Hi, we want a powered hip-assist exoskeleton in our outdoor range, for hikers and older walkers who need help uphill and on stairs. It sells under our brand and is built under contract, about 30,000 a year. Retail should land near $900, so aim for $300 at the factory gate. The maker is a typical consumer-hardware contractor: electronics, machining, moulding and assembly in house, with outside suppliers for textiles, castings, sheet metal, composites, gears, forgings, extrusions, springs, rubber and coatings.

Each hip needs 32 N m at peak, 7 N m all day, and 500 degrees a second with the leg swinging free. The thigh must be able to go 100 degrees forward and 30 back, and move sideways freely. With a flat battery people must still walk home in it. Weight is 2.4 kg with battery. It goes over clothing, on waists of 850 to 1,000 mm and thighs of 430 to 570 mm, with at least 50 mm of hip-width adjustment without tools. At its widest it must stay under 540 mm across. People wear it under a rucksack, so no loose cables. Off the body, its hard parts should pack into 480 x 320 x 150 mm, and the sides should give way when knocked, not bend.

I want two and a half hours of walking per charge, at 14.4 V like our other battery gear, charged by USB-C. The battery comes off by hand and stays under the 100 Wh airline limit. IP54, please. There must be a stop that the wearer can reach and that works even if the software hangs. Our service desk should be able to swap whatever drives a hip with hand tools.

## Design

**1. What the leg asks of the frame**

The cuff pin ends up 322 mm from the hip axis, so 32 N m pushes on the thigh with 32 / 0.322 = 99 N. The same 32 N m reacts on the frame and reverses at every stride. It reaches the wearer through the belt and through every adjustable joint of the frame, and that load sizes the frame.

A frame that reaches the ground would add legs, joints and mass, and this product carries no payload. I hang everything on a padded belt. The battery sits at the back, a tube leads round to a drive at each hip, and a lever runs from each drive to a thigh cuff.

**2. A drive that the leg can turn backwards**

A direct drive would need 32 / 1.8 = 18 times the burst torque of a flat 66 mm motor. A worm gives the ratio in one mesh, but the leg could hardly drive it back when the battery is flat. I use two planetary stages:

- First stage: sun of 18 teeth, three planets of 27, 5 to 1.
- Second stage: sun of 24, four planets of 24, 4 to 1.
- Peak: 1.8 N m x 20 x 0.9 = 32 N m. Continuous: 0.45 x 20 x 0.9 = 8.1 N m.
- Free speed: 14.4 V x 135 rpm/V / 20 = 97 rpm, or 583 degrees a second.

Both stages share one 72-tooth ring, so one broach cuts it. The motor is an outer-rotor type with a 44 mm stator bore, and the ring gear fits inside it. Gears stacked beside the motor would add about 11 mm a side, and housing mass with it. The drive is 80 mm across and 38 mm thick.

The second-stage pins are overhung. Each carries 32 / (4 x 0.012) = 667 N, 4.5 mm from its support, which gives 478 MPa in a 4 mm pin. They are therefore hardened bearing-steel rollers.

The cuff pin lies 92 mm inward of the output bearing, so the thigh also tilts the output with 99 N x 92 mm = 9 N m. One crossed roller bearing, 30 x 41 x 5 mm, takes this. Two ball bearings would need space between them.

**3. From the side of the hip to the front of the thigh**

The lever hangs on a free hinge, so the leg can move sideways. It twists a quarter turn on its way to the front of the thigh. The hinge passes the drive torque as a couple. The cuff pin lies 268 mm below it and 94 mm inward, 284 mm in all, so 99 N x 284 mm over 28 mm between bushes is 1,000 N on each, or 29 MPa on 5 x 7 mm.

About 100 mm below the hinge the blade is 33 x 4.8 mm and sees 17 N m, roughly 120 MPa in bending. That is too much for a moulded nylon blade under reversing load, so the lever is 7075. Polished, that alloy stands about 160 MPa in long reversal, but anodising lowers it, so the lever still needs a fatigue sum at peak torque. Milled from solid it would start as a block of about 300 x 110 x 90 mm, 8 kg of metal for a part well under 0.2 kg. It is forged, and only its joints are milled.

The hinge swings 120 degrees each way, so for packing the levers lie across the frame.

**4. A frame that adjusts and still carries torque**

The side tube is a 35 x 16 mm flat oval in 6061 with a 1.2 mm wall. Where its mouth is milled to 1.1 mm, 32 N m over 720 mm³ gives 44 MPa. A round tube of the same 16 mm thickness and 1.2 mm wall has 190 mm³ and would see about 168 MPa. Carbon would be lighter, but its lay-up labour does not suit the cost aim at this volume.

At the back, each side ends in a slide inside an extruded beam. Each slide has four settings 10 mm apart, so the two together give 60 mm. The slides run in acetal shoes, and a sprung, dovetailed tooth holds them. A pull on the slide draws that tooth further in.

Between slide and tube sits a free fold hinge. It lets a knocked side swing in. It also takes up what the steps leave: 10 mm at the drive, 206 mm away, is under 3 degrees. Its two short pins leave the middle open for the wires and carry 32 N m / 39 mm = 820 N each.

**5. Energy, wires and the stop**

Four 21700 cells in series give 14.4 V x 5 Ah = 72 Wh. Eight would give 144 Wh and break the airline limit. Both drives at peak draw 50 A, which is the cells' pulse limit with nothing to spare, and the battery's plug and socket are rated for 30 A. This stays open: they need a higher rating or a proven pulse time, or the drivers must keep the two peaks apart.

Power and data run inside beam, slide, hinge and tube to sockets in each drive's neck. No wire crosses the driven joint. Slack for the width setting lies in a drained bay, walled off from the main board.

The stop button sits on the right drive's rim. A press clears a latch without the firmware, the main switch opens, and both hips coast. If the same button also changed modes, a stop would need a hold of 1 s to tell the two apart, and a drive that runs wild would push on for that second. So the stop acts at once, and mode changes have a second button on the left drive, with a signal line of its own. Held for 1 s, that one switches the drives on again. Both drives take the same cap and driver board, which puts the left button at the lower rear of the rim.

**6. Making 30,000 a year**

- Die-cast A380: drive housings, caps, fold hinges, rotor hubs. The tools replace most of the milling; cutting is left mainly for seats, seals, spigots and threads.
- Forged 7075: levers and output arms.
- Extruded 6061: beam and slides. Bent 6061: side tubes.
- Hobbed and case-hardened 16MnCr5: pinion, planets, second sun. The first carrier is sintered in one with its studs.
- Moulded PA6-GF30: lumbar housing and lid, belt hangers, cuff plates. Draft runs along the pull. The battery case is flame-retardant PC-ABS.
- Die-cut foam and cloth; webbing cut by laser, then sewn.
- Bought: motors, bearings, bushes, cells, connectors, O-rings, pins, screws, buckles.

**7. Assembly and service**

1. Fit the shoes in the beam and screw on the lumbar housing.
2. Join the fold hinges, pass the wires through, bond on the slides, and fit them with their latches.
3. Build each drive on the bench, close it over its O-ring, run it and leak-test it.
4. Bond on the side tubes, plug in the drives, and fix each with two screws that also hold the belt hanger.
5. Fit the main board and lid, then levers and cuffs, then belt and lumbar pad.
6. Latch on the battery and zero the sensors.

For service, the same two screws free a drive and expose its plugs. Six more on its inner face move the lever to the new drive.

**8. Check against the brief**

- Peak 32 N m, continuous 7 N m: continuous met by calculation in the drive (8.1). Its peak of 32.4 hangs on an assumed gear efficiency of 90%, to be measured; if that is lower, the motor needs more torque. Peak **missed** in slide and beam until their walls are thicker; heating and the frame's endurance to be tested.
- 500 degrees a second: met at 14.4 V, 583 unloaded. On a nearly empty battery, below about 12.4 V, it falls short; that needs field weakening in the drivers, or an earlier cut-off if the charge still lasts.
- Hip travel: met, 120 forward and 40 back. Sideways: met, on a free hinge.
- Walking with a flat battery: no brake and a back-drivable gear; drag to be tested.
- 2.4 kg: **missed**. The parts add up to about 2.8 kg. Carbon would not close the gap: side tubes, slides and beam weigh only about 0.27 kg in all. To the buyer: may it weigh 2.8 kg, plus what the stronger slide and beam add?
- Waist and thigh: estimated 760 to 1,150 mm and 380 to 640 mm; to be tested on people.
- Width adjustment: met, 60 mm. Width: met, 484 mm over the caps at the widest setting.
- Packed size: about 420 x 280 x 135 mm estimated; to be tested.
- Sides give way when knocked: met for a knock from outside, where they swing in, 90 degrees for one side, about 40 for both together. From about 50 degrees the tube presses into the lumbar pad. No latch holds the hinges open; the belt and hips do. The full 90 degrees also need both levers out of the way. Outward the hinge is on its stop, and up or down it can't turn: what hinge and tube bear there is to be worked out.
- Cables: met, all wires run inside. Rucksack: rails guard the latches; how a loaded pack sits on battery and belt is to be tested.
- Two and a half hours: 72 Wh / 25 W = 2.9 h on an estimated draw; to be tested.
- 14.4 V, under 100 Wh, battery off by hand: met. USB-C charging: provided; to be tested on first boards.
- IP54: to be tested. Stop: provided, at once and without the firmware; to be tested on first boards, also against a chance press of either button by an arm, pack strap or seat.
- Drive swap with hand tools: met, two screws and two plugs, and six screws to move the lever over.
- $300: not costed. Castings, mouldings, the shared ring and the metal frame serve it.

The weakest place is the slide's stop slot with the beam's mouth. At the widest setting they come close to their fatigue limit at continuous torque, so the endurance test runs there. Peaks bring about four times that torque, and a slide that breaks on the stairs can cause a fall. Slide and beam need thicker walls, worked out for 32 N m at every stride, which adds weight.

Not yet in the model that follows:

- Stronger slide and beam: they hold up the release.
- A battery plug and socket proven for both peaks at once, or drivers that keep the peaks apart.
- Any saving of weight: waits for the buyer's answer, and all tools wait with it.

design.py (build123d, millimetres) builds the pieces and their assembly, and ends with product, the parts list, where each made piece names the folder of its shop programs. Its other words: bodies: what moves as one, the first standing still; joins: how the copies of a body hold; joints: a tree, each at 0 in the pose drawn; stops: copies that meet at the end of a range; couples: gears, screws, belts and cables; springs: their two ends; order: each copy with the way it comes from, and how far; show: about six seconds of the product at work; stands: false if it is held, hung or bolted down; mounted: what a wall, door or bench holds; slings: cloth or cord fast to two bodies; yearly: how many are made in a year; spec: the ratings, loads, sizes and flows of such a product; drives: what moves each axis; tools: tool points with their payload; harnesses: wires and cables with their ends, holds and runs, cut to length; tolerances: datums, sizes and fits that matter, by piece. Part 1 of 4:

FILE: design.py
"""Hip-assist walking exoskeleton: a belt with the battery at the back, a folding frame, two geared hip drives, two thigh levers with cuffs."""

import functools
import math

from build123d import *


def sin(degrees):
    return math.sin(math.radians(degrees))


def cos(degrees):
    return math.cos(math.radians(degrees))


def tan(degrees):
    return math.tan(math.radians(degrees))


def polar(r, degrees):
    return r * cos(degrees), r * sin(degrees)


def spaced(count, first=0):
    return [first + 360 * k / count for k in range(count)]


# Skeleton. The wearer faces -x, and her left is -y.
LEFT, RIGHT = -1, 1
SIDES = (LEFT, RIGHT)
HIP_Z, HIP_Y = 385.5, 174  # hip axis; inner face of a drive
SLOPE, TUBE_RISE = 30, 10  # the frame's plane climbs to the back and passes above the hip axis
FLEXION = {LEFT: 26, RIGHT: -11}
FLEXION_RANGE = (-40, 120)
SWING, PACKED_FLEXION = 120, 81  # of a lever on its hinge, each way; raised and swung in across the frame, the levers pack flat
FOLD_RANGE = 90
WIDTH_STEP, WIDTH_STEPS = 10, 3
WIDTH_TRAVEL = WIDTH_STEP * WIDTH_STEPS

# Shop sizes
DRAFT, CAST_DRAFT, FORGE_DRAFT = 1, 1.5, 5
SHUT_OFF, RIB_ROOT = 4, 0.6  # lean of a face on which cavity and core meet; radius at the root of a moulded rib
STOCK, FORGE_STOCK, LEAD_IN, PRESS, SEAT_N7 = 0.4, 1, 0.3, 0.02, 0.014
KNURL_PRESS, RIM_PRESS, RUBBER_PRESS = 0.05, 0.09, 0.6  # oversize of knurled seats, turned rims and rubber plugs
BOND = 0.02  # play of a seat that takes retaining compound
PITCH = {1.6: 0.35, 2: 0.4, 2.5: 0.45, 3: 0.5, 4: 0.7}
CLEAR = {1.6: 1.8, 2: 2.2, 2.5: 2.7, 3: 3.4, 4: 4.5}
SINK_D = 5.7  # for ISO 10642 M2.5
WASHER_T, CAP_WASHER_T = 0.5, 0.3

# Side tube: flat oval, bent once in the frame's plane
TUBE_H, TUBE_W, TUBE_R, TUBE_WALL = 35, 16, 7, 1.2
TUBE_START, TUBE_FRONT, TUBE_BEND_R, TUBE_BEND, TUBE_REAR = 42, 62, 90, 60, 30
TUBE_Z = 18.5  # its middle, from the drive's inner face
GLUE_GAP = 0.1
SPIGOT_HALF = TUBE_W / 2 - TUBE_WALL - GLUE_GAP
NECK_CORE, KNUCKLE_CORE, HEAD_CORE = 14, 7, 10.5  # how far each wire way runs on past its tube's end
PASSAGE_H, PASSAGE_W, PASSAGE_OFF = 25, 7.6, 0.9  # wire way through each spigot, clear of the screws
GROMMET_L, GROMMET_BORE = 4, 3.6
HOLDER_L, POWER_SOCKET, BUS_SOCKET = 5, (10.2, 5.2, 10, -4.5), (8.2, 4.2, 7, 6)  # in the neck's mouth: width, height, length, place
NECK_SPIGOT, NECK_SCREWS = 30, (9, 22)  # from the tube's end
NECK_BLEND = [(0, 0), (9, 0.6), (18, 3.4)]  # the neck's upper edge flows into the housing: way back from the tube's end, rise
NECK_WALL, NECK_PLAY = 1.1, 0.025  # the tube's mouth and the drive's spigot are milled to a greased slip fit: two screws free the drive and its plugs
HINGE_SPIGOT, HINGE_SCREW = 24, 12

# Drive. z runs outward along the hip axis from the inner face; profiles are (radius, z).
DRIVE_R, DRIVE_T, SEAM_Z = 40, 38, 27
NECK_TURN = 15  # the inside is laid out about the line to the neck
RIM_Z, PILOT_R, PILOT_H, SEAL_R, SEAL_CORD = 29.4, 38.9, 1, 38.1, 1
SEAL_LEAD, SEAL_LEAD_ANGLE = 0.6, 20  # lead-ins to ISO 3601-2, three times as long as the O-ring's squeeze
LIP_LEAD = [(SEAL_R, RIM_Z - SEAL_LEAD), (SEAL_R - SEAL_LEAD * tan(SEAL_LEAD_ANGLE), RIM_Z)]
CAP_LEAD = [(PILOT_R + SEAL_LEAD * tan(SEAL_LEAD_ANGLE), SEAM_Z), (PILOT_R, SEAM_Z + SEAL_LEAD)]
BEARING_BORE, BEARING_D, BEARING_W, BEARING_Z = 30, 41, 5, 3.5  # crossed roller bearing RAU3005
BEARING_TOP = BEARING_Z + BEARING_W
BEARING_SEAT, RING_FOOT = BEARING_D + BOND, BEARING_TOP - 0.04  # both rings are slip fits: the ring gear's foot nips the outer, the output arm the inner
DECK_Z, FLOOR_Z = 9.5, 5.8  # seat of the ring gear; floor round it
HOUSING_PROFILE = [(19, 2.5), (22.5, 2.5), (23.5, 4), (31.5, 4), (37, 9.2), (39.7, 9.2), (DRIVE_R, TUBE_Z), (39.75, SEAM_Z + STOCK), (39.3, SEAM_Z + STOCK), (39.2, RIM_Z),
                   (37.4, RIM_Z), (36.9, 11.6), (30.8, FLOOR_Z), (27.9, FLOOR_Z), (27.6, DECK_Z + STOCK), (20.2, DECK_Z + STOCK), (20, BEARING_Z + STOCK), (19.1, BEARING_Z + STOCK)]
CAP_SCREW_R, CAP_SCREW_ANGLES, CAP_SCREW_SEAT, CAP_SCREW_BORE = 35.8, spaced(4, 45), 13, 5.2  # the heads are sunk in the housing, clear of the output arm's rim
CAP_SCREW_L, CAP_BOSS_TOP = 20, 14.5  # the boss round each head ends under the rotor
POST_R, POST_ANGLES, POST_THREAD, POST_DRILLED, POST_RIB_Z = 35.5, (65, 180, 295), 3.6, 4.6, 11  # carry the driver board
CAP_CEILING = 36.4
CAP_PROFILE = [(0, DRIVE_T), (33.2, DRIVE_T), (33.5, DRIVE_T - 0.3), (33.8, DRIVE_T), (35.4, DRIVE_T), (39.55, 34.6), (39.76, SEAM_Z - STOCK), (38.5, SEAM_Z - STOCK),
               (38.4, RIM_Z - STOCK), (37.9, RIM_Z - STOCK), (37.7, 34), (34.8, CAP_CEILING), (0, CAP_CEILING)]
CAP_THREAD, CAP_DRILLED = 4.3, 5
BUTTON_ANGLE, BUTTON_Z, BUTTON_SLOT = -90, 33, (11, 5)  # in each cap's rim: the stop at the right drive's upper front, the mode button at the left one's lower rear
BUTTON_R, BUTTON_WALL, BUTTON_SKIN, PLUNGER, PLUNGER_R = 39.7, 0.7, 0.4, (3, 2.2), 35.8  # the plunger ends 0.1 off the switch
BUTTON_DEEP, BUTTON_RIM_DROP = 6, 1  # room for its collar, and where its rim is widest, from the cap's face
BUTTON_PRESS = 0.3  # the hollow collar's oversize: with more, its long sides bow off the slot
BUTTON_LIP, BUTTON_LIP_T, BUTTON_LIP_TIP, BUTTON_PLAY = 0.8, 1, 0.4, 0.4  # its catch behind the cap's wall, and its play to the driver's edge
LUG_ANGLE, LUG_ARC, LUG_Z, LUG_DRAFT = 195, 14, 5, 0.6  # the hip's end stops: a lug under the housing between two in the arm's dish, 110 MPa at peak torque
LUG_COAT = 0.1  # degrees that paint and anodising take up
HOUSING_LUG = [(30.2, 2.5), (31.6, 2.5), (36.5, 5.9), (36.7, 9.4), (31.5, 4.5), (30, 4.5)]
ARM_LUG = [(30.2, 1.5), (31.8, 1.5), (37.6, 5.4), (37.6, 8.5), (37, 8.5), (32, 3.5), (30.2, 3.5)]

# Gearing: two planetary stages in one ring, 5 x 4 = 20 to 1, packed with 2 g of NLGI 1 synthetic gear grease
MODULE, PRESSURE_ANGLE, BACKLASH = 0.5, 20, 0.03
RING_TEETH, PINION_TEETH, FAST_TEETH, SUN_TEETH, SLOW_TEETH = 72, 18, 27, 24, 24
FAST_ANGLES, SLOW_ANGLES = spaced(3), spaced(4)
FAST_ORBIT, SLOW_ORBIT = MODULE * (PINION_TEETH + FAST_TEETH) / 2, MODULE * (SUN_TEETH + SLOW_TEETH) / 2
FAST_RATIO, SLOW_RATIO = 1 + RING_TEETH / PINION_TEETH, 1 + RING_TEETH / SUN_TEETH
SLOW_Z, SLOW_W, SLOW_BORE = 9.7, 8, 7  # on needle cages K4x7x7
FAST_Z, FAST_W, FAST_BORE, STUD_D, STUD_PLAY = 20.4, 4, 8, 6, 0.04  # on PTFE-lined bushes, on studs of the carrier: 11 MPa at peak torque
PIN_D, PIN_L, PIN_Z, PIN_SEAT = 4, 15.8, 1.7, 3.985  # the slow planets' pins also dowel the output arm
PIN_PLAY, PIN_POSITION = 0.04, 0.02  # their play in the arm takes up the position zones of both sets of seats
THRUST_WASHER, THRUST_PLATE = (4.2, 10, 0.2), (17, 37.8, 0.3)  # hard steel between gears and aluminium: bore, outside, thickness
SUN_PLATE_Z, SUN_PLATE_T, SUN_PLATE_D, SUN_W, SUN_BORE = 17.9, 2.4, 32, 10.2, 5
CARRIER_FLANGE_D, CARRIER_Z, CARRIER_VENT = 33, BEARING_Z + 0.05, 5.5
FLANGE_SCREW_R, FLANGE_SCREW_ANGLES = 7, spaced(6, 15)
PILOT_BORE, PILOT_D, PILOT_W, PILOT_Z = 3, 7, 3, 6.4  # bearing 683
PILOT_TOP = PILOT_Z + PILOT_W + 0.3  # the pinion's shoulder stays clear of it
RING_FLANGE_D, RING_FLANGE_T, RING_BORE, RING_TOP = 55, 1.5, 38, 26.9
RING_WAIST_D, RING_WAIST = 41.6, (DECK_Z + RING_FLANGE_T + 0.3, 15)  # saves weight under the stator
RING_SCREW_R, RING_SCREW_ANGLES, RING_DOWEL_ANGLES, RING_DOWEL_D = 25, spaced(6, 30), spaced(2), 2.5
COVER_Z, COVER_TOP, COVER_BOSS_D, COVER_LIP_D, COVER_FLANGE_D, COVER_FLANGE_T = 24.9, 29.4, 20, 14, 46, 1
COVER_SCREW_R, COVER_SCREW_ANGLES = 20.5, spaced(3)  # driven through the rotor hub's windows
THRUST_Z = COVER_Z - THRUST_PLATE[2] - 0.05
ROTOR_BEARING_BORE, ROTOR_BEARING_D, ROTOR_BEARING_W = 8, 16, 4  # narrow bearing 688, shielded
PINION_SHANK_D, PINION_STUB_D, PINION_TOP = 4, 5, 28.8

# Motor: frameless outer rotor, 36 slots and 42 magnets
STATOR_BORE, STATOR_D, STATOR_Z, STACK, END_TURN, SLOTS = 44, 60.6, 16, 10, 2.4, 36
AIR_GAP, MAGNET_T, POLES, ROTOR_D, ROTOR_Z = 0.35, 1, 42, 66, 15.5
ROTOR_BORE = STATOR_D + 2 * (AIR_GAP + MAGNET_T)
HUB_RIM_Z, HUB_WEB_Z, HUB_TOP, HUB_SHOULDER_D = 29, 29.8, 31.2, 10.2
HUB_SHOULDER_Z = COVER_Z + ROTOR_BEARING_W
HUB_WINDOW_R, HUB_WINDOW_D, HUB_WINDOWS = 19, 13, 6
SENSE_D, SENSE_T, SENSE_SEAT = 6, 2.5, 6.1  # diametral magnet under the angle chip
TRACK_BORE, TRACK_D, TRACK_T, TRACK_FLAT, TRACK_PLAY = 52, 58, 1.5, 25.3, 0.05  # diametral ring magnet under the hip angle sensor, clocked by a flat on its neutral line
HALL_R, HALL_SIZE = 29.4, (2.6, 4, 1.5)  # between two ribs on the housing's floor
DRIVER_R, DRIVER_Z, DRIVER_T, DRIVER_NOTCH_R, DRIVER_NOTCH_W = 37.3, 32, 1.2, 35.2, 8
HEAT_PAD, HEAT_PAD_X = (9, 30, 3), 21  # over the bridge transistors
GUARD_R, GUARD_T, GUARD_ANGLE, GUARD_Z = 33.4, 0.9, 30, (15, 30.5)
WIRE_R, WIRE_NOTCH_R = 35.9, 32  # the wires rise between guard and wall, and bend over an open notch onto the driver's upper face
LAND_R, DRIVER_LANDS = 29.7, {"J1": ("VM GND", 21, 3.2), "J3": ("U V W", 0, 2.8)}  # solder lands: nets, angle, pitch
DRIVER_SOCKETS = {"J2": ((15, -18.6), -15), "J4": ((11, -26), -25)}  # bus and hip sensor: place, angle at which the lead rises

# Output arm: x along the lever's hinge, y up
HINGE_SKEW, ARM_HINGE = 15, (-31, -54)
ARM_RIM_Z, ARM_WEB, FORGE_FILLET = 8.5, 2, 2.5
ARM_FORGED_RIM, ARM_FORGED_WEB = ARM_RIM_Z + FORGE_STOCK, BEARING_Z + FORGE_STOCK
ARM_GROOVE = [(14.2, 0), (15, 0.3, 1), (15.8, 0)]  # rings the flange screws, where the hub is thick
ARM_OUTSIDE = [(0, 0), *ARM_GROOVE, (32.5, 0, FORGE_FILLET), (39.1, 4.6, FORGE_FILLET), (39.4, ARM_RIM_Z), (39.3, ARM_FORGED_RIM), (0, ARM_FORGED_RIM)]
# The dish is forged thick. All of it that faces the housing is then milled in the hub's set-up, and runs 0.5 or more off the housing
ARM_FORGED_DISH = [(0, ARM_FORGED_WEB), (31.3, ARM_FORGED_WEB, FORGE_FILLET), (35.5, ARM_FORGED_RIM - 0.05, 2), (39.8, ARM_FORGED_RIM - 0.05, FORGE_FILLET), (40.6, TUBE_Z), (0, TUBE_Z)]
ARM_HUB_R, ARM_RIB, ARM_CONE, ARM_NECK_R, BULL_R, BALL_R = 16.5, (23.8, 26.3), ((31.8, ARM_WEB), (37.3, 5.7)), 41.2, 1, 1.5
ARM_DISH = [(0, BEARING_Z), (ARM_HUB_R, BEARING_Z), (ARM_HUB_R, ARM_WEB, BULL_R), (ARM_RIB[0], ARM_WEB, BULL_R), *[(r, BEARING_Z) for r in ARM_RIB], (ARM_RIB[1], ARM_WEB),
            *[(*corner, BALL_R) for corner in ARM_CONE], (ARM_CONE[1][0], ARM_RIM_Z), (ARM_NECK_R, ARM_RIM_Z, BULL_R), (ARM_NECK_R, TUBE_Z), (0, TUBE_Z)]
ARM_LUG_ANGLES = [LUG_ANGLE + SLOPE + HINGE_SKEW + end + way * (LUG_ARC + LUG_COAT) for way, end in zip((-1, 1), FLEXION_RANGE)]
TRACK_ANGLE = NECK_TURN + SLOPE + HINGE_SKEW + sum(FLEXION_RANGE) / 2  # the magnet's flat passes the sensor at the middle of the range
ARM_ROOT = ((-24, -19), (7, -36))  # where the ear's edges run into the disc
HINGE_W, TONGUE_W, HINGE_PIN_D, HINGE_PIN_L, HINGE_PRESS = 36, 20, 5, 39, 0.01  # the pin is a light press in the tongue and turns in the ears: 1,000 N on each at peak torque
HINGE_PIN_HEAD, HINGE_CLIP, CLIP_GROOVE, END_PLAY = (8, 1.8), (4, 9, 0.7), 0.75, 0.5  # its head and a DIN 6799 clip (groove, outside, thickness) keep it in
HINGE_BUSH, HINGE_WASHER = (HINGE_PIN_D, 6, 7), (5.1, 8, 0.5)  # bore, outside, length
FORK_W, FORK_DEPTH = TONGUE_W + 2 * HINGE_WASHER[2] + 0.2, 8
# At either end of its swing the lever's flat root lies on a milled land of the arm, 9.4 off the pin: 100 N at the cuff put 40 MPa on the land and 44 on the bushes
EAR_R, NECK_HALF, SHOULDER, ROOT_T, ROOT_L = 4.6, 7, 8.3, 9, 12
CUTTER_R = 1.25

# Lever, from its hinge: drop, offset to the rear, offset inward, width, thickness, twist
TIP_SLANT, TIP_START, TIP_END, TIP_X, TIP_IN, TIP_W, TIP_T = 28, 232, 294, 15, 94, 24, 6.5
LEVER_ROWS = [(-2, 0, 0, HINGE_W, ROOT_T, 0), (ROOT_L, 0, 0, HINGE_W, ROOT_T, 0), (35, -10, 5, 34, 6, 13), (66, -20, 16, 33, 5, 32), (100, -27, 33, 33, 4.8, 53), (135, -26, 56, 33, 4.8, 73),
              (170, -16, 78, 30, 4.8, 86), (204, 0, 91, 26, 5.8, 90),
              *[(drop, TIP_X + (drop - TIP_START) * tan(TIP_SLANT), TIP_IN, TIP_W, TIP_T / cos(TIP_SLANT), 90) for drop in (TIP_START, (TIP_START + TIP_END) / 2, TIP_END)]]
LEVER_NOSE, LEVER_SECTIONS = 2.4, 30
MOUNT_DROP, MOUNT_SCREWS, MOUNT_THREAD, MOUNT_DRILLED = 272, (-11, 11), 3.8, 4.7

# Cuff, from its pin: x to the rear, z up the thigh
MOUNT_W, MOUNT_L, MOUNT_T, MOUNT_HIGH, LUG_T, CUFF_PIN_D = 24, 40, 3, 6, 4, 3
CUFF_LEAN, CUFF_RANGE = {LEFT: 15, RIGHT: 20}, (-17, 23)
PLATE_X, PLATE_R, PLATE_T, PLATE_HALF, PLATE_Z, PLATE_CORNER = 5, 70, 2.5, 46, (-43, 36), 13
CHEEK_Y, CHEEK_T, CHEEK_BLEND = 12.3, 3, 3
CHEEK_PROFILE = [(9.5, -41.5), (1, -39), (-4.5, -8), (-4.5, 32), (9.5, 35)]  # x, z
WEBBING_W, WEBBING_T, STRAP_Z, BAR_R, KINK_R, KINK_FLAT = 38, 1, -9, 2.4, 2, 1.15
LAYER = WEBBING_T + 0.05  # from one layer of webbing to the next
SLOT_ANGLES, SCALLOP = (30.5, 35.5), (18, 50, 0.6)  # the round edges of a strap's slot, round the plate from its middle; the recess about it: length, height, depth
# Each buckle hangs in the eye of a doubled webbing, box-stitched flat over a lap of 57. Its tail is then fed through the slot and riveted under the front pad
LOOP_START, LOOP_FREE, EYE_ANGLE, STRAP_HEADING = 1.3, 8, 25, 43
RIVET_D, RIVET_HEAD, RIVET_SINK, RIVET_ANGLE, RIVET_ZS = 3, (8, 0.6), 5, 5.5, (STRAP_Z - 12, STRAP_Z + 12)
FRONT_PAD_T, FRONT_PAD_ANGLE = 6, 62
BUCKLE_SPAN, BUCKLE_H, BUCKLE_T, THUMB_TAB, RELEASE_KEY = 22, 46, 8, (9, 3.8, 5.8), (18, 5.5)
# Each strap is box-stitched on the outside of the band over its last 57. Its tail runs back under the panel and ends in a hook tab that grips the band.
# A buckle is drawn 30 up over the band or let out 105: girths of 380 to 640 over trousers
STRAP_ROOT, STRAP_TAIL = (22, 44), (-8, 84)  # heading from the buckle, angle round the band
TAB_ANGLE = 16
REAR_PAD_R, REAR_PAD_AT, REAR_PAD_FLAT = 65, (77, -23), 22
CUFF_FOAM_T, CLOTH_T = 5, 1
REAR_PAD_ROWS = [(0, -30, 34), (5, -37, 39), (12, -40.5, 41), (45, -46, 45), (90, -46, 47)]  # from its end: way round, bottom, top
CUFF_PANEL_ROWS = [(0, -36, 38), (14, -38, 40), (34, -41, 41), (54, -3, 42), (72, 33, 43), (80, 40, 43)]
CUFF_PANEL_FLAT, CUFF_PANEL_ANGLE, CUFF_PANEL_TIP = 10, 47, (19, 7)  # the tip slopes down to the band: angle, length
BINDING, PIPING_D, PIPING_BITE = 2, 4, 0.2  # a pad's cloth face ends this far inside its foam; a piping is sewn tight to its upper and lower edge
CUFF_PIPING_ENDS, BELT_PIPING_ENDS = (7, 7), (75, 8)  # left bare at each end

# Belt: heights above the hip axis
BACK_X, BELT_Y, BELT_FOAM_T = 150, 156, 6
# Each wing runs loose through a keeper of the lumbar lid; only its free end, inboard of the keeper, holds by hook and loop.
# That end is peeled up to set the width: at full width 13 cm2 still hold. The lumbar pad hangs on the keepers, clear of the wings.
BELT_TAPE, KEEPER_X, KEEPER_W, KEEPER_LEG, KEEPER_T, KEEPER_PLAY = (48, 74, 3), 60, 12, 3, 2.4, 1.5
PAD_TAPE, PAD_TAPE_YS = (KEEPER_W - 1, 28, 1.5), (86, 124)
BELT_X = BACK_X - BELT_TAPE[2]
BELT_T = BELT_FOAM_T + CLOTH_T
BELT_HOLE, CLAMP_SCREWS, CLAMP_PLATE, FOAM_WINDOW = 7, (-19, 0, 19), (51, 13, 2), 14  # wing and tab are clamped to the hanger by a plate sunk in the foam
COLLAR_H, CLAMP_SINK, CLAMP_PAD_T = 2 * CLOTH_T - 0.3, 5.7, 4  # the screws are countersunk, and a pad fills the window over them
BELT_GAP, BELT_REAR_R, BELT_SIDE, BELT_FRONT_R, BELT_END = 3, 87, 50, 102, 6
BELT_BACK = BELT_Y - BELT_REAR_R - BELT_GAP
BELT_SIDE_X = BELT_X - BELT_REAR_R
BELT_FRONT_X = BELT_SIDE_X - BELT_SIDE - BELT_FRONT_R
BELT_ROWS = [(0, 72, 150), (63, 72, 150), (110, 76, 150), (155, 79, 152), (199, 63, 155), (238, 43, 157), (250, 45, 157), (272, 71, 157), (306, 81, 155), (346, 85, 145),
             (396, 92, 143), (406, 96, 141), (410, 103, 135)]  # way round, bottom, top
BELT_PANEL_X, BELT_PANEL_ANGLE = 52, 62
BELT_PANEL_ROWS = [(0, 148, 152), (42, 123, 153), (72, 105, 153), (102, 85, 150), (138, 88, 141), (156, 90, 138)]
BELT_TAB_X, BELT_TAB_ANGLE, BELT_TAB_ROWS = 64, 7, [(0, 69, 116), (22, 56, 108), (43, 47, 96), (55, 49, 88), (67, 63, 80)]
BELT_STRIP_ANGLES, BELT_STRIP_ROWS = (7, 22), [(0, 94, 114), (20, 81, 103), (41, 83, 87)]  # from the gear loop down along the panel: start, sweep
GEAR_LOOP, GEAR_LOOP_AT = (38, 9, 2), (18, 121)
# Each waist strap is sewn only under the panel, so that the wings' tips can lap, and its spare length is folded back: girths of 760 to 1,150 with the width setting
WAIST_Z, WAIST_SPAN, WAIST_ROOT, WAIST_TAIL, WAIST_FOLD_R = 119, 54, 46, (30, 70), 1.5
LUMBAR_PAD_ROWS = [(18, 34, 160, 2, 6), (22, 56, 159, 4, 12), (42, 88, 148, 9, 13), (72, 102, 139, 13, 13), (134, 102, 139, 13, 13), (148, 94, 139, 11, 12),
                   (152, 80, 137, 8, 6)]  # height, half width, x of its back, wrap, thickness
HANGER_AT, HANGER_L, HANGER_W, HANGER_DEEP, HANGER_WALL, HANGER_FOOT, HANGER_RIB = (64, 41), 58, 16, 13, 2.4, 3.5, 3
HANGER_FILLET, STAY_LEAN, POCKET_LEAN = 1.3, 0.6, 0.5  # between the stay and its ribs; draft over the stay's height

# Fold hinge: z along its pins, x into the tube, y toward the wearer
FOLD_R, FOLD_REACH, FOLD_BASE, HEAD_HALF, FORK_HALF, WIRE_HALF = 11, 18, 12, 16.5, 23, 7.5
FOLD_BUSH = (6, 8, 6, 12, 1)  # bore, outside, length, flange, flange thickness
FOLD_PIN_L = 16  # the pins are fast in the head and turn in the knuckle's ears: 820 N on each at peak torque
FORK_GAP = HEAD_HALF + FOLD_BUSH[4] + 0.2
FOLD_S = TUBE_START + TUBE_FRONT + TUBE_BEND_R * sin(TUBE_BEND) + (TUBE_REAR + FOLD_REACH) * cos(TUBE_BEND)
FOLD_Y = HIP_Y + TUBE_Z - TUBE_BEND_R * (1 - cos(TUBE_BEND)) - (TUBE_REAR + FOLD_REACH) * sin(TUBE_BEND)
FOLD_STOP = TUBE_W / 2 / cos(TUBE_BEND)  # where the open knuckle's back crosses the head's middle
SHROUD = [(-19, (19 - FOLD_STOP) * tan(90 - TUBE_BEND)), (-20.3, 1.6), (-20.5, 0), (-20.3, -3.5), (-9, -10.4), polar(FOLD_R, -93)]  # the open knuckle rests on it: 60 MPa at 100 N on the drive

# Back beam and width setting: x to the rear, y along the beam
SLIDE_R, BEAM_R = 2.5, 4.5  # square corners pass the hip's torque from slide to beam
BEAM_HALF, BEAM_PLAY, BEAM_WALL, BEAM_LAND, BEAM_LAND_W, BEAM_FEET = 87, 0.45, 1.5, 4.5, 7, 19
SHOE_T, SHOE_LEG, SHOE_PLAY, SHOE_PEG = 1.2, 8, 0.2, 3  # the slides run as extruded in two acetal shoes, with 0.4 of play in all, and touch no aluminium
BEAM_REAR, BEAM_FRONT = TUBE_W / 2 + BEAM_PLAY + BEAM_WALL, TUBE_W / 2 + BEAM_PLAY + BEAM_LAND
RAIL_GAP, RAIL_T, RAIL_H = 12.4, 1.8, 9.5  # the rails stand 1.5 over the latches' thumb pads and keep a rucksack off them
BEAM_WINDOW, BEAM_SCREW_Y, STOP_SCREW_Y = (28, 13), 26, 54
SLIDE_L, NOTCH_D, TOOTH_HOLE, SLIDE_PIN_HOLE, STOP_SLOT = 70, 5.2, 5.6, 3.2, WIDTH_TRAVEL + 3.1
TOOTH_Y, LATCH_Y, SPRING_Y, THUMB_Y = 58, 28, 12, 4
TOOTH_D, TOOTH_TIP_D, TOOTH_STUB_D, TOOTH_UNDERCUT = 5, 4.4, 3, 12  # the dovetail outweighs the pivot's height, so that a pull on the slide draws the tooth in
LATCH_X, LATCH_W, LATCH_T, LATCH_UNDER, LATCH_PIN_D, LATCH_LIFT = BEAM_REAR + 2.9, 12, 2.5, 2.1, 2, 5
SPRING_D, SPRING_WIRE, SPRING_FREE, SPRING_SEAT = 5, 0.5, 9.5, 0.6
SPRING_FITTED = LATCH_X + LATCH_UNDER - BEAM_REAR + SPRING_SEAT

# Lumbar module: x across the back, y above the hip axis, z to the rear
WALL, CASE_DEEP, CASE_CORNER = 2, 17.5, 8
CASE_OUTLINE = [(80, 42), (80, 70), (70.5, 120)]  # one half
CASE_SCREWS = [(side * x, y) for x, y in ((71, 51), (43.5, 49), (63.5, 105), (40, 105)) for side in SIDES]
CASE_BOSS, ROOF_SEAT = 5.8, 3
GASKET_T, GASKET_WINDOW, CASE_RIM = 1.5, (78, 38), WALL + 1  # the lid seats on the bosses and squeezes its foam by a third
LID_RIB = (76, 1.2, 2.5)
BAY_X, BAY_Y, BAY_WALL, DRAIN_Y, DRAIN_D = 47, 89.5, 1.3, 93, 3  # the trunks' slack lies in a drained bay, walled off from the board
BAY_NOTCH, BAY_NOTCH_Y = (7.4, 7.4), 95.4
CATCH_Y, CATCH_W, CATCH_HIGH, CATCH_PLAY = 69, 8, 1.8, 0.2  # a button at each end, on a spring arm; pressed in with about 11 N it frees the pack
CATCH_ROOT, CATCH_GAP, CATCH_ARM = 47, 2.2, (1.6, 11)  # the housing's wall stops the arm at 1% of strain
CATCH_X = CASE_OUTLINE[0][0] + CATCH_GAP + CATCH_ARM[0]
GUIDE_AT, GUIDE, GUIDE_NOSE, GUIDE_PLAY, GUIDE_WALL = (57.5, 51), (12, 7, 12), (3, 2), 0.15, 1.4  # two posts centre the pack before its blades meet, and carry it
MAIN_SIZE, MAIN_Y, MAIN_Z, MAIN_T = (76, 42), 67, 11.3, 1.6
POWER_PLUG_Y, BUS_PLUG_Y = -5, 8.6  # at both ends of the main board
PLUG_LEG_HOLE = 2
MAIN_HOLES = [(x, y) for x in (-20, 20) for y in (-17.5, 17.5)]
PACK_WALL, PACK_HALF, PACK_TOP = 1.6, BEAM_HALF, 89
PACK_SEAM = CASE_DEEP + PACK_WALL
PACK_ROWS = [(PACK_SEAM, PACK_HALF, 34, PACK_TOP, 11), (33.5, 86.6, 38, 88.7, 10), (48.5, 79.6, 42, 88.4, 4)]  # z, half width, bottom, top, corner cut
CELL_D, CELL_L, CELL_Z, CELL_YS, CELL_GAP = 21.2, 70.2, 35.8, (54, 75.5), 1.5  # cells 21700
CELL_CAP_D, PAPER_T, CELL_RING, CELL_BARRIER = 9, 0.3, (10, 21), (146, 9)  # fish paper on each plus end and between the rows
CRADLE_XS, CRADLE_T = (-58, -16, 16, 58), (1, 1.2)  # ribs under the cells: places; thickness at tip and root
TAB_T, TAB_W, TAB_NECK = 0.3, 9, 4
BMS_SIZE, BMS_Y, BMS_Z, BMS_T = (149, 48), 61, PACK_SEAM + 1.2, 1.2
TAB_SLOT = (0.7, 5)
TAB_SLOTS = [(x + end, y - BMS_Y) for y in CELL_YS for x in (-CELL_GAP - CELL_L, CELL_GAP) for end in (-TAB_T / 2, CELL_L + TAB_T / 2)]
CONTACT_Y, CONTACT_SIZE, SOCKET_H, BLADE_XS = sum(CELL_YS) / 2, (22, 7), 5.2, (-7.5, -2.5, 2.5, 7.5)
CONTACT_SEAL, CONTACT_SEAT = (33, 18, 2), 1.3  # foam frame round the blades; it also keeps the pack against its catches
CELL_PAD = (22, 8.6, 1)  # between the socket and the cells
USB_PORT, USB_NOSE, USB_Z = (12.6, 7.4), (9.4, 3.7), BMS_Z + BMS_T + 1.6  # takes the overmould of a USB-C plug
PIPE_XS, PIPE_UP, PIPE_D, PIPE_HEAD = (-65, -61, -57, -53, -46, -42), 3.3, 2, (2.8, 0.5)  # light pipes in the pack's underside
TETHER_AT, TETHER_D = (-24, 5.5), 2.5  # the port cover's anchor


def outline(plane, points, radius=0):
    """A closed polygon on a plane, its corners rounded; a point's third number is the radius of that corner alone."""
    with BuildSketch(plane) as sketch:
        with BuildLine():
            Polyline(*[point[:2] for point in points], close=True)
        make_face()
        if radius:
            fillet(sketch.vertices(), radius)
        for x, y, own in (point for point in points if len(point) > 2):
            fillet(sketch.vertices().sort_by_distance((x, y))[0], own)
    return sketch.sketch


def pad(plane, points, amount, radius=0, **how):
    """Extrudes a polygon along its plane's normal."""
    face = outline(plane, points, radius).face()
    return extrude(face if face.normal_at().dot(plane.z_dir) > 0 else -face, amount, **how)


def oblong(plane, width, height, radius, at=(0, 0)):
    with BuildSketch(plane) as sketch:
        with Locations(at):
            SlotOverall(width, height) if 2 * radius >= height else RectangleRounded(width, height, radius)
    return sketch.sketch


def level(z):
    return Plane.XY.offset(z)


def turned(profile, mode=Mode.ADD):
    """Revolves a profile of (radius, z) about z."""
    return revolve(outline(Plane.XZ, profile), Axis.Z, mode=mode)


def sleeve(bore, outside, z0, z1, mode=Mode.ADD):
    return turned([(bore / 2, z0), (outside / 2, z0), (outside / 2, z1), (bore / 2, z1)], mode)


def boss(at, d, tip, root, draft=DRAFT, mode=Mode.ADD):
    """A round boss or cored hole along z: d at its tip, wider toward its root."""
    with Locations(Plane((*at, tip), z_dir=(0, 0, root - tip))):
        Cone(d / 2, d / 2 + abs(root - tip) * tan(draft), abs(root - tip), align=(Align.CENTER, Align.CENTER, Align.MIN), mode=mode)


def hole(at, along, d, depth, point=False):
    """A hole from a point on a face; point: it ends in the drill's cone."""
    with Locations(Plane(at, z_dir=along)):
        Cylinder(d / 2, depth, align=(Align.CENTER, Align.CENTER, Align.MIN), mode=Mode.SUBTRACT)
        if point:
            with Locations((0, 0, depth)):
                Cone(d / 2, 0, d / 2 / tan(59), align=(Align.CENTER, Align.CENTER, Align.MIN), mode=Mode.SUBTRACT)


def tapped(at, along, d, thread, drilled):
    hole(at, along, d - PITCH[d], drilled, point=True)
    hole(at, along, d, thread)


def hole_circle(r, angles, d, z0, z1):
    with Locations(*[(*polar(r, a), (z0 + z1) / 2) for a in angles]):
        Cylinder(d / 2, z1 - z0, mode=Mode.SUBTRACT)


def mirrored(shape, about=Plane.XZ):
    with BuildPart() as part:
        add(shape)
        mirror(about=about, mode=Mode.REPLACE)
    return part.part


def row_at(rows, t):
    """The row at t, on smooth curves that pass through the given rows and never overshoot them."""
    rates = [[(v - u) / (b[0] - a[0]) for u, v in zip(a, b)] for a, b in zip(rows, rows[1:])]
    slopes = [rates[0], *([2 * p * q / (p + q) if p * q > 0 else 0 for p, q in zip(a, b)] for a, b in zip(rates, rates[1:])), rates[-1]]
    k = sum(row[0] <= t for row in rows[1:-1])
    h = rows[k + 1][0] - rows[k][0]
    f = (t - rows[k][0]) / h
    return [(1 + 2 * f) * (1 - f) ** 2 * a + f * (1 - f) ** 2 * h * p + f * f * (3 - 2 * f) * b + f * f * (f - 1) * h * q for a, b, p, q in zip(rows[k], rows[k + 1], slopes[k], slopes[k + 1])]


def stations(first, last, count, crowd=0):
    """Even steps; crowd draws them toward both ends, where an outline turns fast."""
    return [first + (last - first) * ((1 - crowd) * k / count + crowd * (1 - cos(180 * k / count)) / 2) for k in range(count + 1)]


def flank(teeth, inner=False):
    """(radius, half angle) up one involute flank; inner: of a gap in a ring gear."""
    r = MODULE * teeth / 2
    base = r * cos(PRESSURE_ANGLE)
    root, tip = (r - MODULE, r + 1.25 * MODULE) if inner else (r - 1.25 * MODULE, r + MODULE)
    thick = math.pi * MODULE / 2 + (BACKLASH if inner else -BACKLASH)
    start = max(root, base)

    def involute(radius):
        angle = math.acos(min(base / radius, 1))
        return math.tan(angle) - angle

    return [(q, math.degrees(thick / 2 / r + involute(r) - involute(q))) for q in [root] * (root < base) + [start, (start + tip) / 2, tip]]


def gear(z, teeth, inner=False):
    """Outline of a spur gear with a tooth on +x."""
    side = flank(teeth, inner)
    edges = []
    for angle in spaced(teeth):
        up, down = ([Vector(*polar(r, angle + way * half), z) for r, half in side] for way in (-1, 1))
        edges += [Edge.make_three_point_arc(*points[-3:]) for points in (up, down)]
        edges += [Edge.make_line(*points[:2]) for points in (up, down) if len(points) > 3]
        edges += [Edge.make_line(up[-1], down[-1]), Edge.make_line(down[0], (*polar(side[0][0], angle + 360 / teeth - side[0][1]), z))]
    return Face(Wire(edges))


# Soft goods are cut flat and lie bent. A course is a list of straight lengths and of bends (angle, radius of the middle layer);
# it starts at the origin along +x and stands upright.
def course_length(course):
    return sum(abs(math.radians(leg[0])) * leg[1] if isinstance(leg, tuple) else leg for leg in course)


def course_at(course, way):
    place = Location()
    for leg in course:
        run = min(way, course_length([leg]))
        if isinstance(leg, tuple):
            centre = Pos(0, math.copysign(leg[1], leg[0]))
            place = place * centre * Rot(0, 0, leg[0] * run / course_length([leg])) * centre.inverse()
        else:
            place = place * Pos(run, 0)
        way -= run
    return place


def band_rows(course, rows, inset=0, step=1.5):
    """(way, bottom, top) along a course, with the rows stretched to its length."""
    length = course_length(course)
    ways = stations(inset, length - inset, round(max(length, 100) / step))
    edges = [row_at(rows, (way - inset) / (length - 2 * inset) * rows[-1][0]) for way in ways]
    return [(way, bottom + inset, top - inset) for way, (_, bottom, top) in zip(ways, edges)]


def band(course, rows, t, inset=0):
    """A pad or panel with a shaped outline, skinned between its four long edges."""
    edges = band_rows(course, rows, inset)
    sections = [[(course_at(course, way) * Pos(0, y, z)).position for y, z in ((-t / 2, bottom), (t / 2, bottom), (t / 2, top), (-t / 2, top))] for way, bottom, top in edges]
    rails = [Edge.make_spline(list(points), parameters=[row[0] for row in edges]) for points in zip(*sections)]
    skin = [Face.make_surface_from_curves(rails[k - 1], rails[k]) for k in range(4)] + [Face(Wire.make_polygon(sections[k])) for k in (0, -1)]
    with BuildPart() as part:
        add(Solid(Shell(skin)))
    return part.part


def piping(cloth, edge, outside, ends):
    """A cord against the lower (-1) or upper (1) edge of a pad's cloth; outside: to the left (1) or the right (-1) of its course."""
    course, rows, t, inset = cloth
    spots = [(way, top if edge > 0 else bottom) for way, bottom, top in band_rows(course, rows, inset, 3) if ends[0] <= way <= course_length(course) - ends[1]]
    path = Edge.make_spline([(course_at(course, way) * Pos(0, outside * t / 2, z)).position for way, z in spots])
    with BuildPart() as part:
        for u in stations(0, 1, len(spots) // 2):
            with BuildSketch(Plane(path @ u, x_dir=Vector(UP).cross(path % u), z_dir=path % u)):
                with Locations((0, edge * (PIPING_D / 2 - PIPING_BITE))):
                    Circle(PIPING_D / 2)
        loft()
    return part.part


def webbing(course):
    with BuildPart() as part:
        for k, leg in enumerate(course):
            place = course_at(course, course_length(course[:k]))
            with BuildSketch(Plane(place * Plane.YZ.location)):
                Rectangle(WEBBING_T, WEBBING_W)
            if isinstance(leg, tuple):
                revolve(axis=Axis((place * Pos(0, math.copysign(leg[1], leg[0]))).position, (0, 0, leg[0])), revolution_arc=abs(leg[0]))
            else:
                extrude(amount=leg)
    return part.part


def belt_course(depth):
    """The left wing, so far under its outer face."""
    return [BELT_BACK, (-90, BELT_REAR_R - depth), BELT_SIDE, (-90, BELT_FRONT_R - depth), BELT_END]


def cuff_course(height):
    """The rear pad, so far over its inner face."""
    return [REAR_PAD_FLAT, (180, REAR_PAD_R + height), REAR_PAD_FLAT]


def both_ends(rows, length):
    return rows + [(length - way, bottom, top) for way, bottom, top in reversed(rows)]


def backward(course):
    return [(-leg[0], leg[1]) if isinstance(leg, tuple) else leg for leg in reversed(course)]


def beside(course, left):
    return [(leg[0], leg[1] - left * math.copysign(1, leg[0])) if isinstance(leg, tuple) else leg for leg in course]


def course_end(course):
    return course_at(course, course_length(course))


def on_plate(r, angle):
    """A place round the cuff plate's centre; x runs round it, y points out of the cuff."""
    return Pos(PLATE_X + PLATE_R, 0) * Rot(0, 0, 90 - angle) * Pos(0, r)


def lap_course():
    """The middle of a loop's two layers: along the plate's inner face, out through the slot, and over the end bar."""
    (near, far), r, flat = SLOT_ANGLES, PLATE_T / 2 + WEBBING_T, math.degrees(KINK_FLAT / LAP_R)
    half, end = (far - near) / 2, math.degrees(math.asin(PLATE_HALF / PLATE_R))
    span, lean = 2 * PLATE_MID * sin(half), (end - far) / 2
    climb = math.degrees(math.asin(2 * r / span))
    return [KINK_FLAT, (LOOP_START + flat - near, LAP_R), KINK_FLAT, (climb - half - flat, r), span * cos(climb), (-climb - half - lean / 2, r), 2 * PLATE_MID * sin(lean),
            (STRAP_HEADING + far + lean / 2 - 90, r), LOOP_FREE]


def strap_leg(heading, angle, layer):
    """From the buckle's bar on to the band and round it, as the first or second layer."""
    r, kink = BAND_R + WEBBING_T / 2 + (layer - 1) * LAYER, math.copysign(KINK_R, heading)
    start = (STRAP_BAR * Rot(0, 0, heading) * Pos(0, (2 * layer - 3) * WRAP_R)).position
    run = (r - start.Y - kink * (1 - cos(heading))) / sin(heading)
    return [run, (-heading, KINK_R), REAR_PAD_AT[0] - start.X - run * cos(heading) - kink * sin(heading), (-angle, r), 2]


PLATE_MID, LAP_R, FRONT_PAD_R = PLATE_R - PLATE_T / 2, PLATE_R - PLATE_T - WEBBING_T, PLATE_R - PLATE_T - FRONT_PAD_T / 2
BAND_R, WRAP_R = REAR_PAD_R + CUFF_FOAM_T + CLOTH_T, BAR_R + WEBBING_T / 2
EYE = [(EYE_ANGLE, KINK_R), (WRAP_R * cos(EYE_ANGLE) - LAYER / 2 - KINK_R * (1 - cos(EYE_ANGLE))) / sin(EYE_ANGLE)]
LOOP_AT, LOOP_OUT = on_plate(LAP_R + LAYER / 2, LOOP_START) * Pos(-KINK_FLAT, 0), beside(lap_course(), LAYER / 2) + EYE
BUCKLE_AT = LOOP_AT * course_end(LOOP_OUT) * Pos(0, -WRAP_R) * Rot(0, 0, -EYE_ANGLE)
STRAP_BAR = Pos((BUCKLE_AT * Pos(BUCKLE_SPAN, 0)).position)
WAIST_RUN = BELT_Y - BELT_FRONT_R - WAIST_SPAN / 2
REAR_PAD_OUTLINE = both_ends(REAR_PAD_ROWS, course_length(cuff_course(CUFF_FOAM_T / 2)))
# Bands: course, rows, thickness, inset
BELT_FOAM = (belt_course(CLOTH_T + BELT_FOAM_T / 2), BELT_ROWS, BELT_FOAM_T)
BELT_WING = (belt_course(CLOTH_T / 2), BELT_ROWS, CLOTH_T, BINDING)
BELT_PANEL = ([BELT_PANEL_X - BELT_SIDE_X + BELT_SIDE, (-BELT_PANEL_ANGLE, BELT_FRONT_R + CLOTH_T / 2 + 2 * WEBBING_T), 1], BELT_PANEL_ROWS, CLOTH_T)
BELT_TAB = ([BELT_TAB_X - BELT_SIDE_X + BELT_SIDE, (-BELT_TAB_ANGLE, BELT_FRONT_R + CLOTH_T / 2), 1], BELT_TAB_ROWS, CLOTH_T)
BELT_STRIP = ([1, (-BELT_STRIP_ANGLES[1], BELT_FRONT_R + CLOTH_T / 2), 1], BELT_STRIP_ROWS, CLOTH_T)
CUFF_FOAM = (cuff_course(CUFF_FOAM_T / 2), REAR_PAD_OUTLINE, CUFF_FOAM_T)
CUFF_BAND = (cuff_course(CUFF_FOAM_T + CLOTH_T / 2), REAR_PAD_OUTLINE, CLOTH_T, BINDING)
CUFF_PANEL = ([CUFF_PANEL_FLAT, (CUFF_PANEL_ANGLE, BAND_R + 2 * LAYER + CLOTH_T / 2), KINK_FLAT, (CUFF_PANEL_TIP[0], 2 * KINK_R), CUFF_PANEL_TIP[1]], CUFF_PANEL_ROWS, CLOTH_T)
FRONT_PAD = ([1, (-FRONT_PAD_ANGLE, FRONT_PAD_R), 1], both_ends([(0, PLATE_Z[0] + 6, PLATE_Z[1] - 6), (5, *PLATE_Z), (12, PLATE_Z[0] - 2, PLATE_Z[1] + 2)], 72), FRONT_PAD_T)
# Webbing
BUCKLE_LOOP = [*LOOP_OUT, (-180 - 2 * EYE_ANGLE, WRAP_R), *reversed(EYE), *backward(beside(lap_course(), -LAYER / 2))]
CUFF_STRAP = [*backward(strap_leg(*STRAP_ROOT, 1)), (STRAP_TAIL[0] - STRAP_ROOT[0] - 180, WRAP_R), *strap_leg(*STRAP_TAIL, 2)]
STRAP_TAB = [2, (TAB_ANGLE, BAND_R + WEBBING_T / 2), 2]
WAIST_STRAP = [2, (-WAIST_ROOT, BELT_FRONT_R + WEBBING_T / 2), WAIST_RUN, (180, WRAP_R), WAIST_RUN, WAIST_TAIL, 2, (-180, WAIST_FOLD_R), 2, (-WAIST_TAIL[0], WAIST_TAIL[1] + 2 * WAIST_FOLD_R),
               WAIST_RUN - 6]

# ---------------------------------------------------------------- drive
UP, DOWN = (0, 0, 1), (0, 0, -1)
NECK = Plane((TUBE_START, TUBE_RISE, TUBE_Z), x_dir=(0, 1, 0), z_dir=(1, 0, 0))  # the tube's end; y points away from the wearer
HINGE_END = Plane((FOLD_REACH, 0, 0), x_dir=(0, 0, 1), z_dir=(1, 0, 0))


def tube_section(plane, inset=0):
    return oblong(plane, TUBE_H - 2 * inset, TUBE_W - 2 * inset, TUBE_R - inset)


def spigot(end, length, inset=TUBE_WALL + GLUE_GAP, stock=0):
    """The stub that a tube sits on, with its lead-in."""
    lead = 1 + stock / tan(25)
    extrude(tube_section(end, inset - stock), length - lead)
    extrude(tube_section(end.offset(length - lead), inset - stock), lead, taper=25)


def passage(end, length, depth):
    """The side core that hollows a spigot for the wires."""
    with BuildPart() as core:
        extrude(oblong(end.offset(length), PASSAGE_H, PASSAGE_W, 3.4, (0, PASSAGE_OFF)), -length - depth, taper=1)
    return core.part


def make_grommet():
    """Seals the mouth of a spigot and grips the trunk, which is laid in through the slit; the seat presses that shut. Its flange stands on z = 0."""
    with BuildPart() as part:
        extrude(oblong(Plane.XY, PASSAGE_H + 2 * RUBBER_PRESS, PASSAGE_W + RUBBER_PRESS, 3.7), -GROMMET_L, taper=2)
        extrude(oblong(Plane.XY, PASSAGE_H + 2.2, PASSAGE_W + 1.6, 4.2), 1, taper=3)
        hole((0, 0, 1), DOWN, GROMMET_BORE, GROMMET_L + 1)
        Box(RUBBER_PRESS, PASSAGE_W, 2 * GROMMET_L, align=(Align.CENTER, Align.MIN, Align.CENTER), mode=Mode.SUBTRACT)
    return part.part


def make_socket_holder():
    """Shuts the drive's neck; the two sockets are potted in it. Its flange stands on z = 0."""
    with BuildPart() as part:
        extrude(oblong(Plane.XY, PASSAGE_H - GLUE_GAP, PASSAGE_W - GLUE_GAP, 3.4), -HOLDER_L, taper=DRAFT)
        extrude(oblong(Plane.XY, PASSAGE_H + 1.6, PASSAGE_W + 1.6, 4.2), 1.2, taper=3)
        for width, high, _, x in (POWER_SOCKET, BUS_SOCKET):
            extrude(oblong(level(1.2), width + 0.16, high + 0.16, 0.6, (x, 0)), -HOLDER_L - 1.2, taper=0.6, mode=Mode.SUBTRACT)
    return part.part


def stop_lug(profile, angle, draft=0):
    """A lug of the hip's end stop, with radial faces."""
    with BuildPart() as part:
        ends = [(z, (z - LUG_Z) * tan(draft)) for z in (0, 2 * LUG_Z)]
        loft([outline(level(z).rotated((0, 0, angle)), [(r, way * (r * tan(LUG_ARC / 2) + more)) for way in (-1, 1) for r in (25, DRIVE_R)[::-way]]) for z, more in ends], ruled=True)
        turned(profile, Mode.INTERSECT)
    return part.part


def neck_angles(angles):
    return [a + NECK_TURN for a in angles]


@functools.cache
def housing_casting():
    with BuildPart() as part:
        loft([oblong(NECK.offset(-back), TUBE_H + more, TUBE_W, TUBE_R, (more / 2, 0)) for back, more in NECK_BLEND])
        sleeve(0, 2 * SEAL_R, 0, DRIVE_T, Mode.SUBTRACT)
        spigot(NECK, NECK_SPIGOT, NECK_WALL + NECK_PLAY, STOCK)
        turned(HOUSING_PROFILE)
        for angle in neck_angles(CAP_SCREW_ANGLES):
            boss(polar(CAP_SCREW_R, angle), 4.2, RIM_Z, CAP_SCREW_SEAT)
            boss(polar(CAP_SCREW_R - 0.4, angle), 7.4, CAP_BOSS_TOP, FLOOR_Z, 3)
        for angle in neck_angles(POST_ANGLES):
            boss(polar(POST_R, angle), 3.5, DRIVER_Z + STOCK, DECK_Z - 1.5)
            boss(polar(POST_R + 1.4, angle), 3.3, RIM_Z - 0.5, POST_RIB_Z)
        turned([(28, 0), (DRIVE_R, 0), (DRIVE_R, HOUSING_PROFILE[4][1]), HOUSING_PROFILE[4], HOUSING_PROFILE[3]], Mode.SUBTRACT)
        add(stop_lug(HOUSING_LUG, LUG_ANGLE, LUG_DRAFT))
        for way in (-1, 1):
            extrude(oblong(level(FLOOR_Z).rotated((0, 0, NECK_TURN)), 6, 1.8, 0.3, (HALL_R + 0.5, way * (HALL_SIZE[1] / 2 + 0.95))), 1.2, taper=10)
        add(passage(NECK, NECK_SPIGOT, NECK_CORE), mode=Mode.SUBTRACT)
    return part.part


@functools.cache
def make_left_housing():
    seat = BEARING_SEAT / 2
    with BuildPart() as part:
        add(housing_casting())
        extrude(tube_section(NECK) - tube_section(NECK, NECK_WALL + NECK_PLAY), NECK_SPIGOT, mode=Mode.SUBTRACT)
        turned([(0, BEARING_Z), (seat, BEARING_Z), (seat, DECK_Z - LEAD_IN), (seat + LEAD_IN, DECK_Z), (29, DECK_Z), (29, DECK_Z + 1), (0, DECK_Z + 1)], Mode.SUBTRACT)
        turned([(DRIVE_R + 1, SEAM_Z), (PILOT_R - 0.03, SEAM_Z), (PILOT_R - 0.03, SEAM_Z + PILOT_H), (SEAL_R, SEAM_Z + PILOT_H), *LIP_LEAD, (DRIVE_R + 1, RIM_Z)], Mode.SUBTRACT)
        hole_circle(RING_SCREW_R, neck_angles(RING_SCREW_ANGLES), 2.5, 0, DECK_Z)
        hole_circle(RING_SCREW_R, neck_angles(RING_DOWEL_ANGLES), RING_DOWEL_D - PRESS, 0, DECK_Z)
        hole_circle(CAP_SCREW_R, neck_angles(CAP_SCREW_ANGLES), CLEAR[2], 0, RIM_Z)
        hole_circle(CAP_SCREW_R, neck_angles(CAP_SCREW_ANGLES), CAP_SCREW_BORE, 0, CAP_SCREW_SEAT)
        hole_circle(POST_R, neck_angles(POST_ANGLES), 5, DRIVER_Z, DRIVE_T)
        for angle in neck_angles(POST_ANGLES):
            tapped((*polar(POST_R, angle), DRIVER_Z), DOWN, 1.6, POST_THREAD, POST_DRILLED)
        for x in NECK_SCREWS:
            hole((TUBE_START + x, TUBE_RISE, TUBE_Z), DOWN, 3, TUBE_W / 2)
    return part.part


def make_right_housing():
    return mirrored(make_left_housing())


@functools.cache
def cap_casting():
    with BuildPart() as part:
        for angle in CAP_SCREW_ANGLES:
            boss(polar(CAP_SCREW_R + 0.3, angle), 4.6, RIM_Z - STOCK, CAP_CEILING + 0.5, CAST_DRAFT)
        turned([(0, SEAM_Z), (39, SEAM_Z), (39, 34), (35, CAP_CEILING + 0.8), (0, CAP_CEILING + 0.8)], Mode.INTERSECT)
        turned(CAP_PROFILE)
    return part.part


def make_cap():
    with BuildPart() as part:
        add(cap_casting())
        turned([(0, SEAM_Z - 1), (DRIVE_R, SEAM_Z - 1), (DRIVE_R, SEAM_Z), *CAP_LEAD, (PILOT_R, RIM_Z), (0, RIM_Z)], Mode.SUBTRACT)
        for angle in CAP_SCREW_ANGLES:
            tapped((*polar(CAP_SCREW_R, angle), RIM_Z), UP, 2, CAP_THREAD, CAP_DRILLED)
        extrude(oblong(KEY_FACE, *BUTTON_SLOT, BUTTON_SLOT[1]), -4.5, mode=Mode.SUBTRACT)
    return part.part


KEY_FACE = Plane((*polar(BUTTON_R, BUTTON_ANGLE), BUTTON_Z), x_dir=(*polar(1, BUTTON_ANGLE + 90), 0), z_dir=(*polar(1, BUTTON_ANGLE), 0))


def button_lip():
    """The collar's inner end, with a lip behind the cap's wall: its upper half is tucked in first, and its lower edge snaps in over a lead-in."""
    width, high = BUTTON_SLOT
    edge = BUTTON_Z - high / 2
    (foot_r, foot_z), (knee_r, knee_z), (top_r, top_z) = CAP_PROFILE[9:12]
    inside = [(0, edge - BUTTON_LIP), (foot_r - BUTTON_LIP_TIP, edge - BUTTON_LIP), (foot_r - BUTTON_LIP_T, edge), (knee_r - BUTTON_LIP_T, knee_z - BUTTON_LIP_TIP),
              (top_r, top_z - BUTTON_LIP_T), (top_r, top_z), (0, top_z)]
    with BuildPart() as part:
        extrude(oblong(KEY_FACE, width + 2 * BUTTON_LIP, high + 2 * BUTTON_LIP, high), -BUTTON_DEEP)
        turned([(0, foot_z), *CAP_PROFILE[9:]], Mode.INTERSECT)
        extrude(oblong(KEY_FACE, width + BUTTON_PRESS, high + BUTTON_PRESS, high), -BUTTON_DEEP)
        turned(inside, Mode.SUBTRACT)
        with Locations(*[KEY_FACE.location * Pos(way * (DRIVER_NOTCH_W - BUTTON_PLAY), DRIVER_Z + DRIVER_T + BUTTON_PLAY - BUTTON_Z) for way in (-1, 1)]):
            Box(DRIVER_NOTCH_W, high, 2 * width, align=(Align.CENTER, Align.MAX, Align.CENTER), mode=Mode.SUBTRACT)  # the lower edge passes the driver's notch as the cap goes on
    return KEY_FACE.to_local_coords(part.part)


def button_rim():
    """It lies on the cap all round, down onto the chamfer, so that no sleeve gets under it."""
    width, high = BUTTON_SLOT
    with BuildPart() as part:
        rim = oblong(KEY_FACE.offset(-BUTTON_RIM_DROP), width + 2.4, high + 2.4, high)
        extrude(rim, BUTTON_RIM_DROP + 0.8, taper=15)
        extrude(rim, -1.4)
        turned([(0, DRIVE_T), *CAP_PROFILE[4:7], (0, SEAM_Z - STOCK)], Mode.SUBTRACT)
    return KEY_FACE.to_local_coords(part.part)


def make_button():
    """Clear silicone key, seal and light guide. Its collar is held in the cap between rim and lip; the skin inside it springs, with the free plunger on it. z points out of the cap."""
    width, high = BUTTON_SLOT
    with BuildPart() as part:
        add(button_rim())
        extrude(oblong(level(0.2), width + BUTTON_PRESS, high + BUTTON_PRESS, high), -2.6)
        add(button_lip())
        extrude(oblong(level(0.8 - BUTTON_SKIN), width - 2 * BUTTON_WALL, high - 2 * BUTTON_WALL, high), -BUTTON_DEEP, mode=Mode.SUBTRACT)
        extrude(oblong(level(PLUNGER_R - BUTTON_R), *PLUNGER, 0.5), BUTTON_R - PLUNGER_R + 0.8)
        extrude(oblong(level(0.8), width - 4, PLUNGER[1], high), 0.6, taper=15)
    return part.part


RING_OUTSIDE = [(BEARING_D / 2 - 0.02 - LEAD_IN, RING_FOOT), (BEARING_D / 2 - 0.02, RING_FOOT + LEAD_IN), (BEARING_D / 2 - 0.02, DECK_Z), (RING_FLANGE_D / 2, DECK_Z),
                (RING_FLANGE_D / 2, DECK_Z + RING_FLANGE_T), (STATOR_BORE / 2 + 0.5, DECK_Z + RING_FLANGE_T), (STATOR_BORE / 2 + 0.5, STATOR_Z), ((STATOR_BORE + KNURL_PRESS) / 2, STATOR_Z),
                ((STATOR_BORE + KNURL_PRESS) / 2, RING_TOP - 0.8), (STATOR_BORE / 2 - LEAD_IN, RING_TOP)]
RING_TIP_R = MODULE * (RING_TEETH / 2 - 1)
RING_INSIDE = [(RING_BORE / 2 + LEAD_IN, RING_TOP), (RING_BORE / 2, RING_TOP - LEAD_IN), (RING_BORE / 2, THRUST_Z), (RING_TIP_R - 0.1, THRUST_Z), (RING_TIP_R - 0.1, SLOW_Z),
               (RING_BORE / 2, SLOW_Z), (RING_BORE / 2, RING_FOOT)]


def make_ring_gear():
    """Ring of both stages; it clamps the output bearing and carries the stator on a straight knurl."""
    with BuildPart() as part:
        turned(RING_OUTSIDE + RING_INSIDE)
        sleeve(RING_WAIST_D, RING_FLANGE_D, *RING_WAIST, Mode.SUBTRACT)
        hole_circle(RING_SCREW_R, RING_SCREW_ANGLES, CLEAR[2.5], DECK_Z, STATOR_Z)
        hole_circle(RING_SCREW_R, RING_DOWEL_ANGLES, RING_DOWEL_D + 0.03, DECK_Z, STATOR_Z)
        for angle in COVER_SCREW_ANGLES:
            tapped((*polar(COVER_SCREW_R, angle), RING_TOP), DOWN, 1.6, POST_THREAD, POST_DRILLED)
        extrude(gear(BEARING_TOP, RING_TEETH, inner=True), RING_TOP - BEARING_TOP, dir=UP, mode=Mode.SUBTRACT)
    return part.part


CARRIER_OUTSIDE = [(BEARING_BORE / 2 - LEAD_IN, CARRIER_Z), ((BEARING_BORE - BOND) / 2, CARRIER_Z + LEAD_IN), ((BEARING_BORE - BOND) / 2, BEARING_TOP), (CARRIER_FLANGE_D / 2, BEARING_TOP),
                   (CARRIER_FLANGE_D / 2, DECK_Z)]
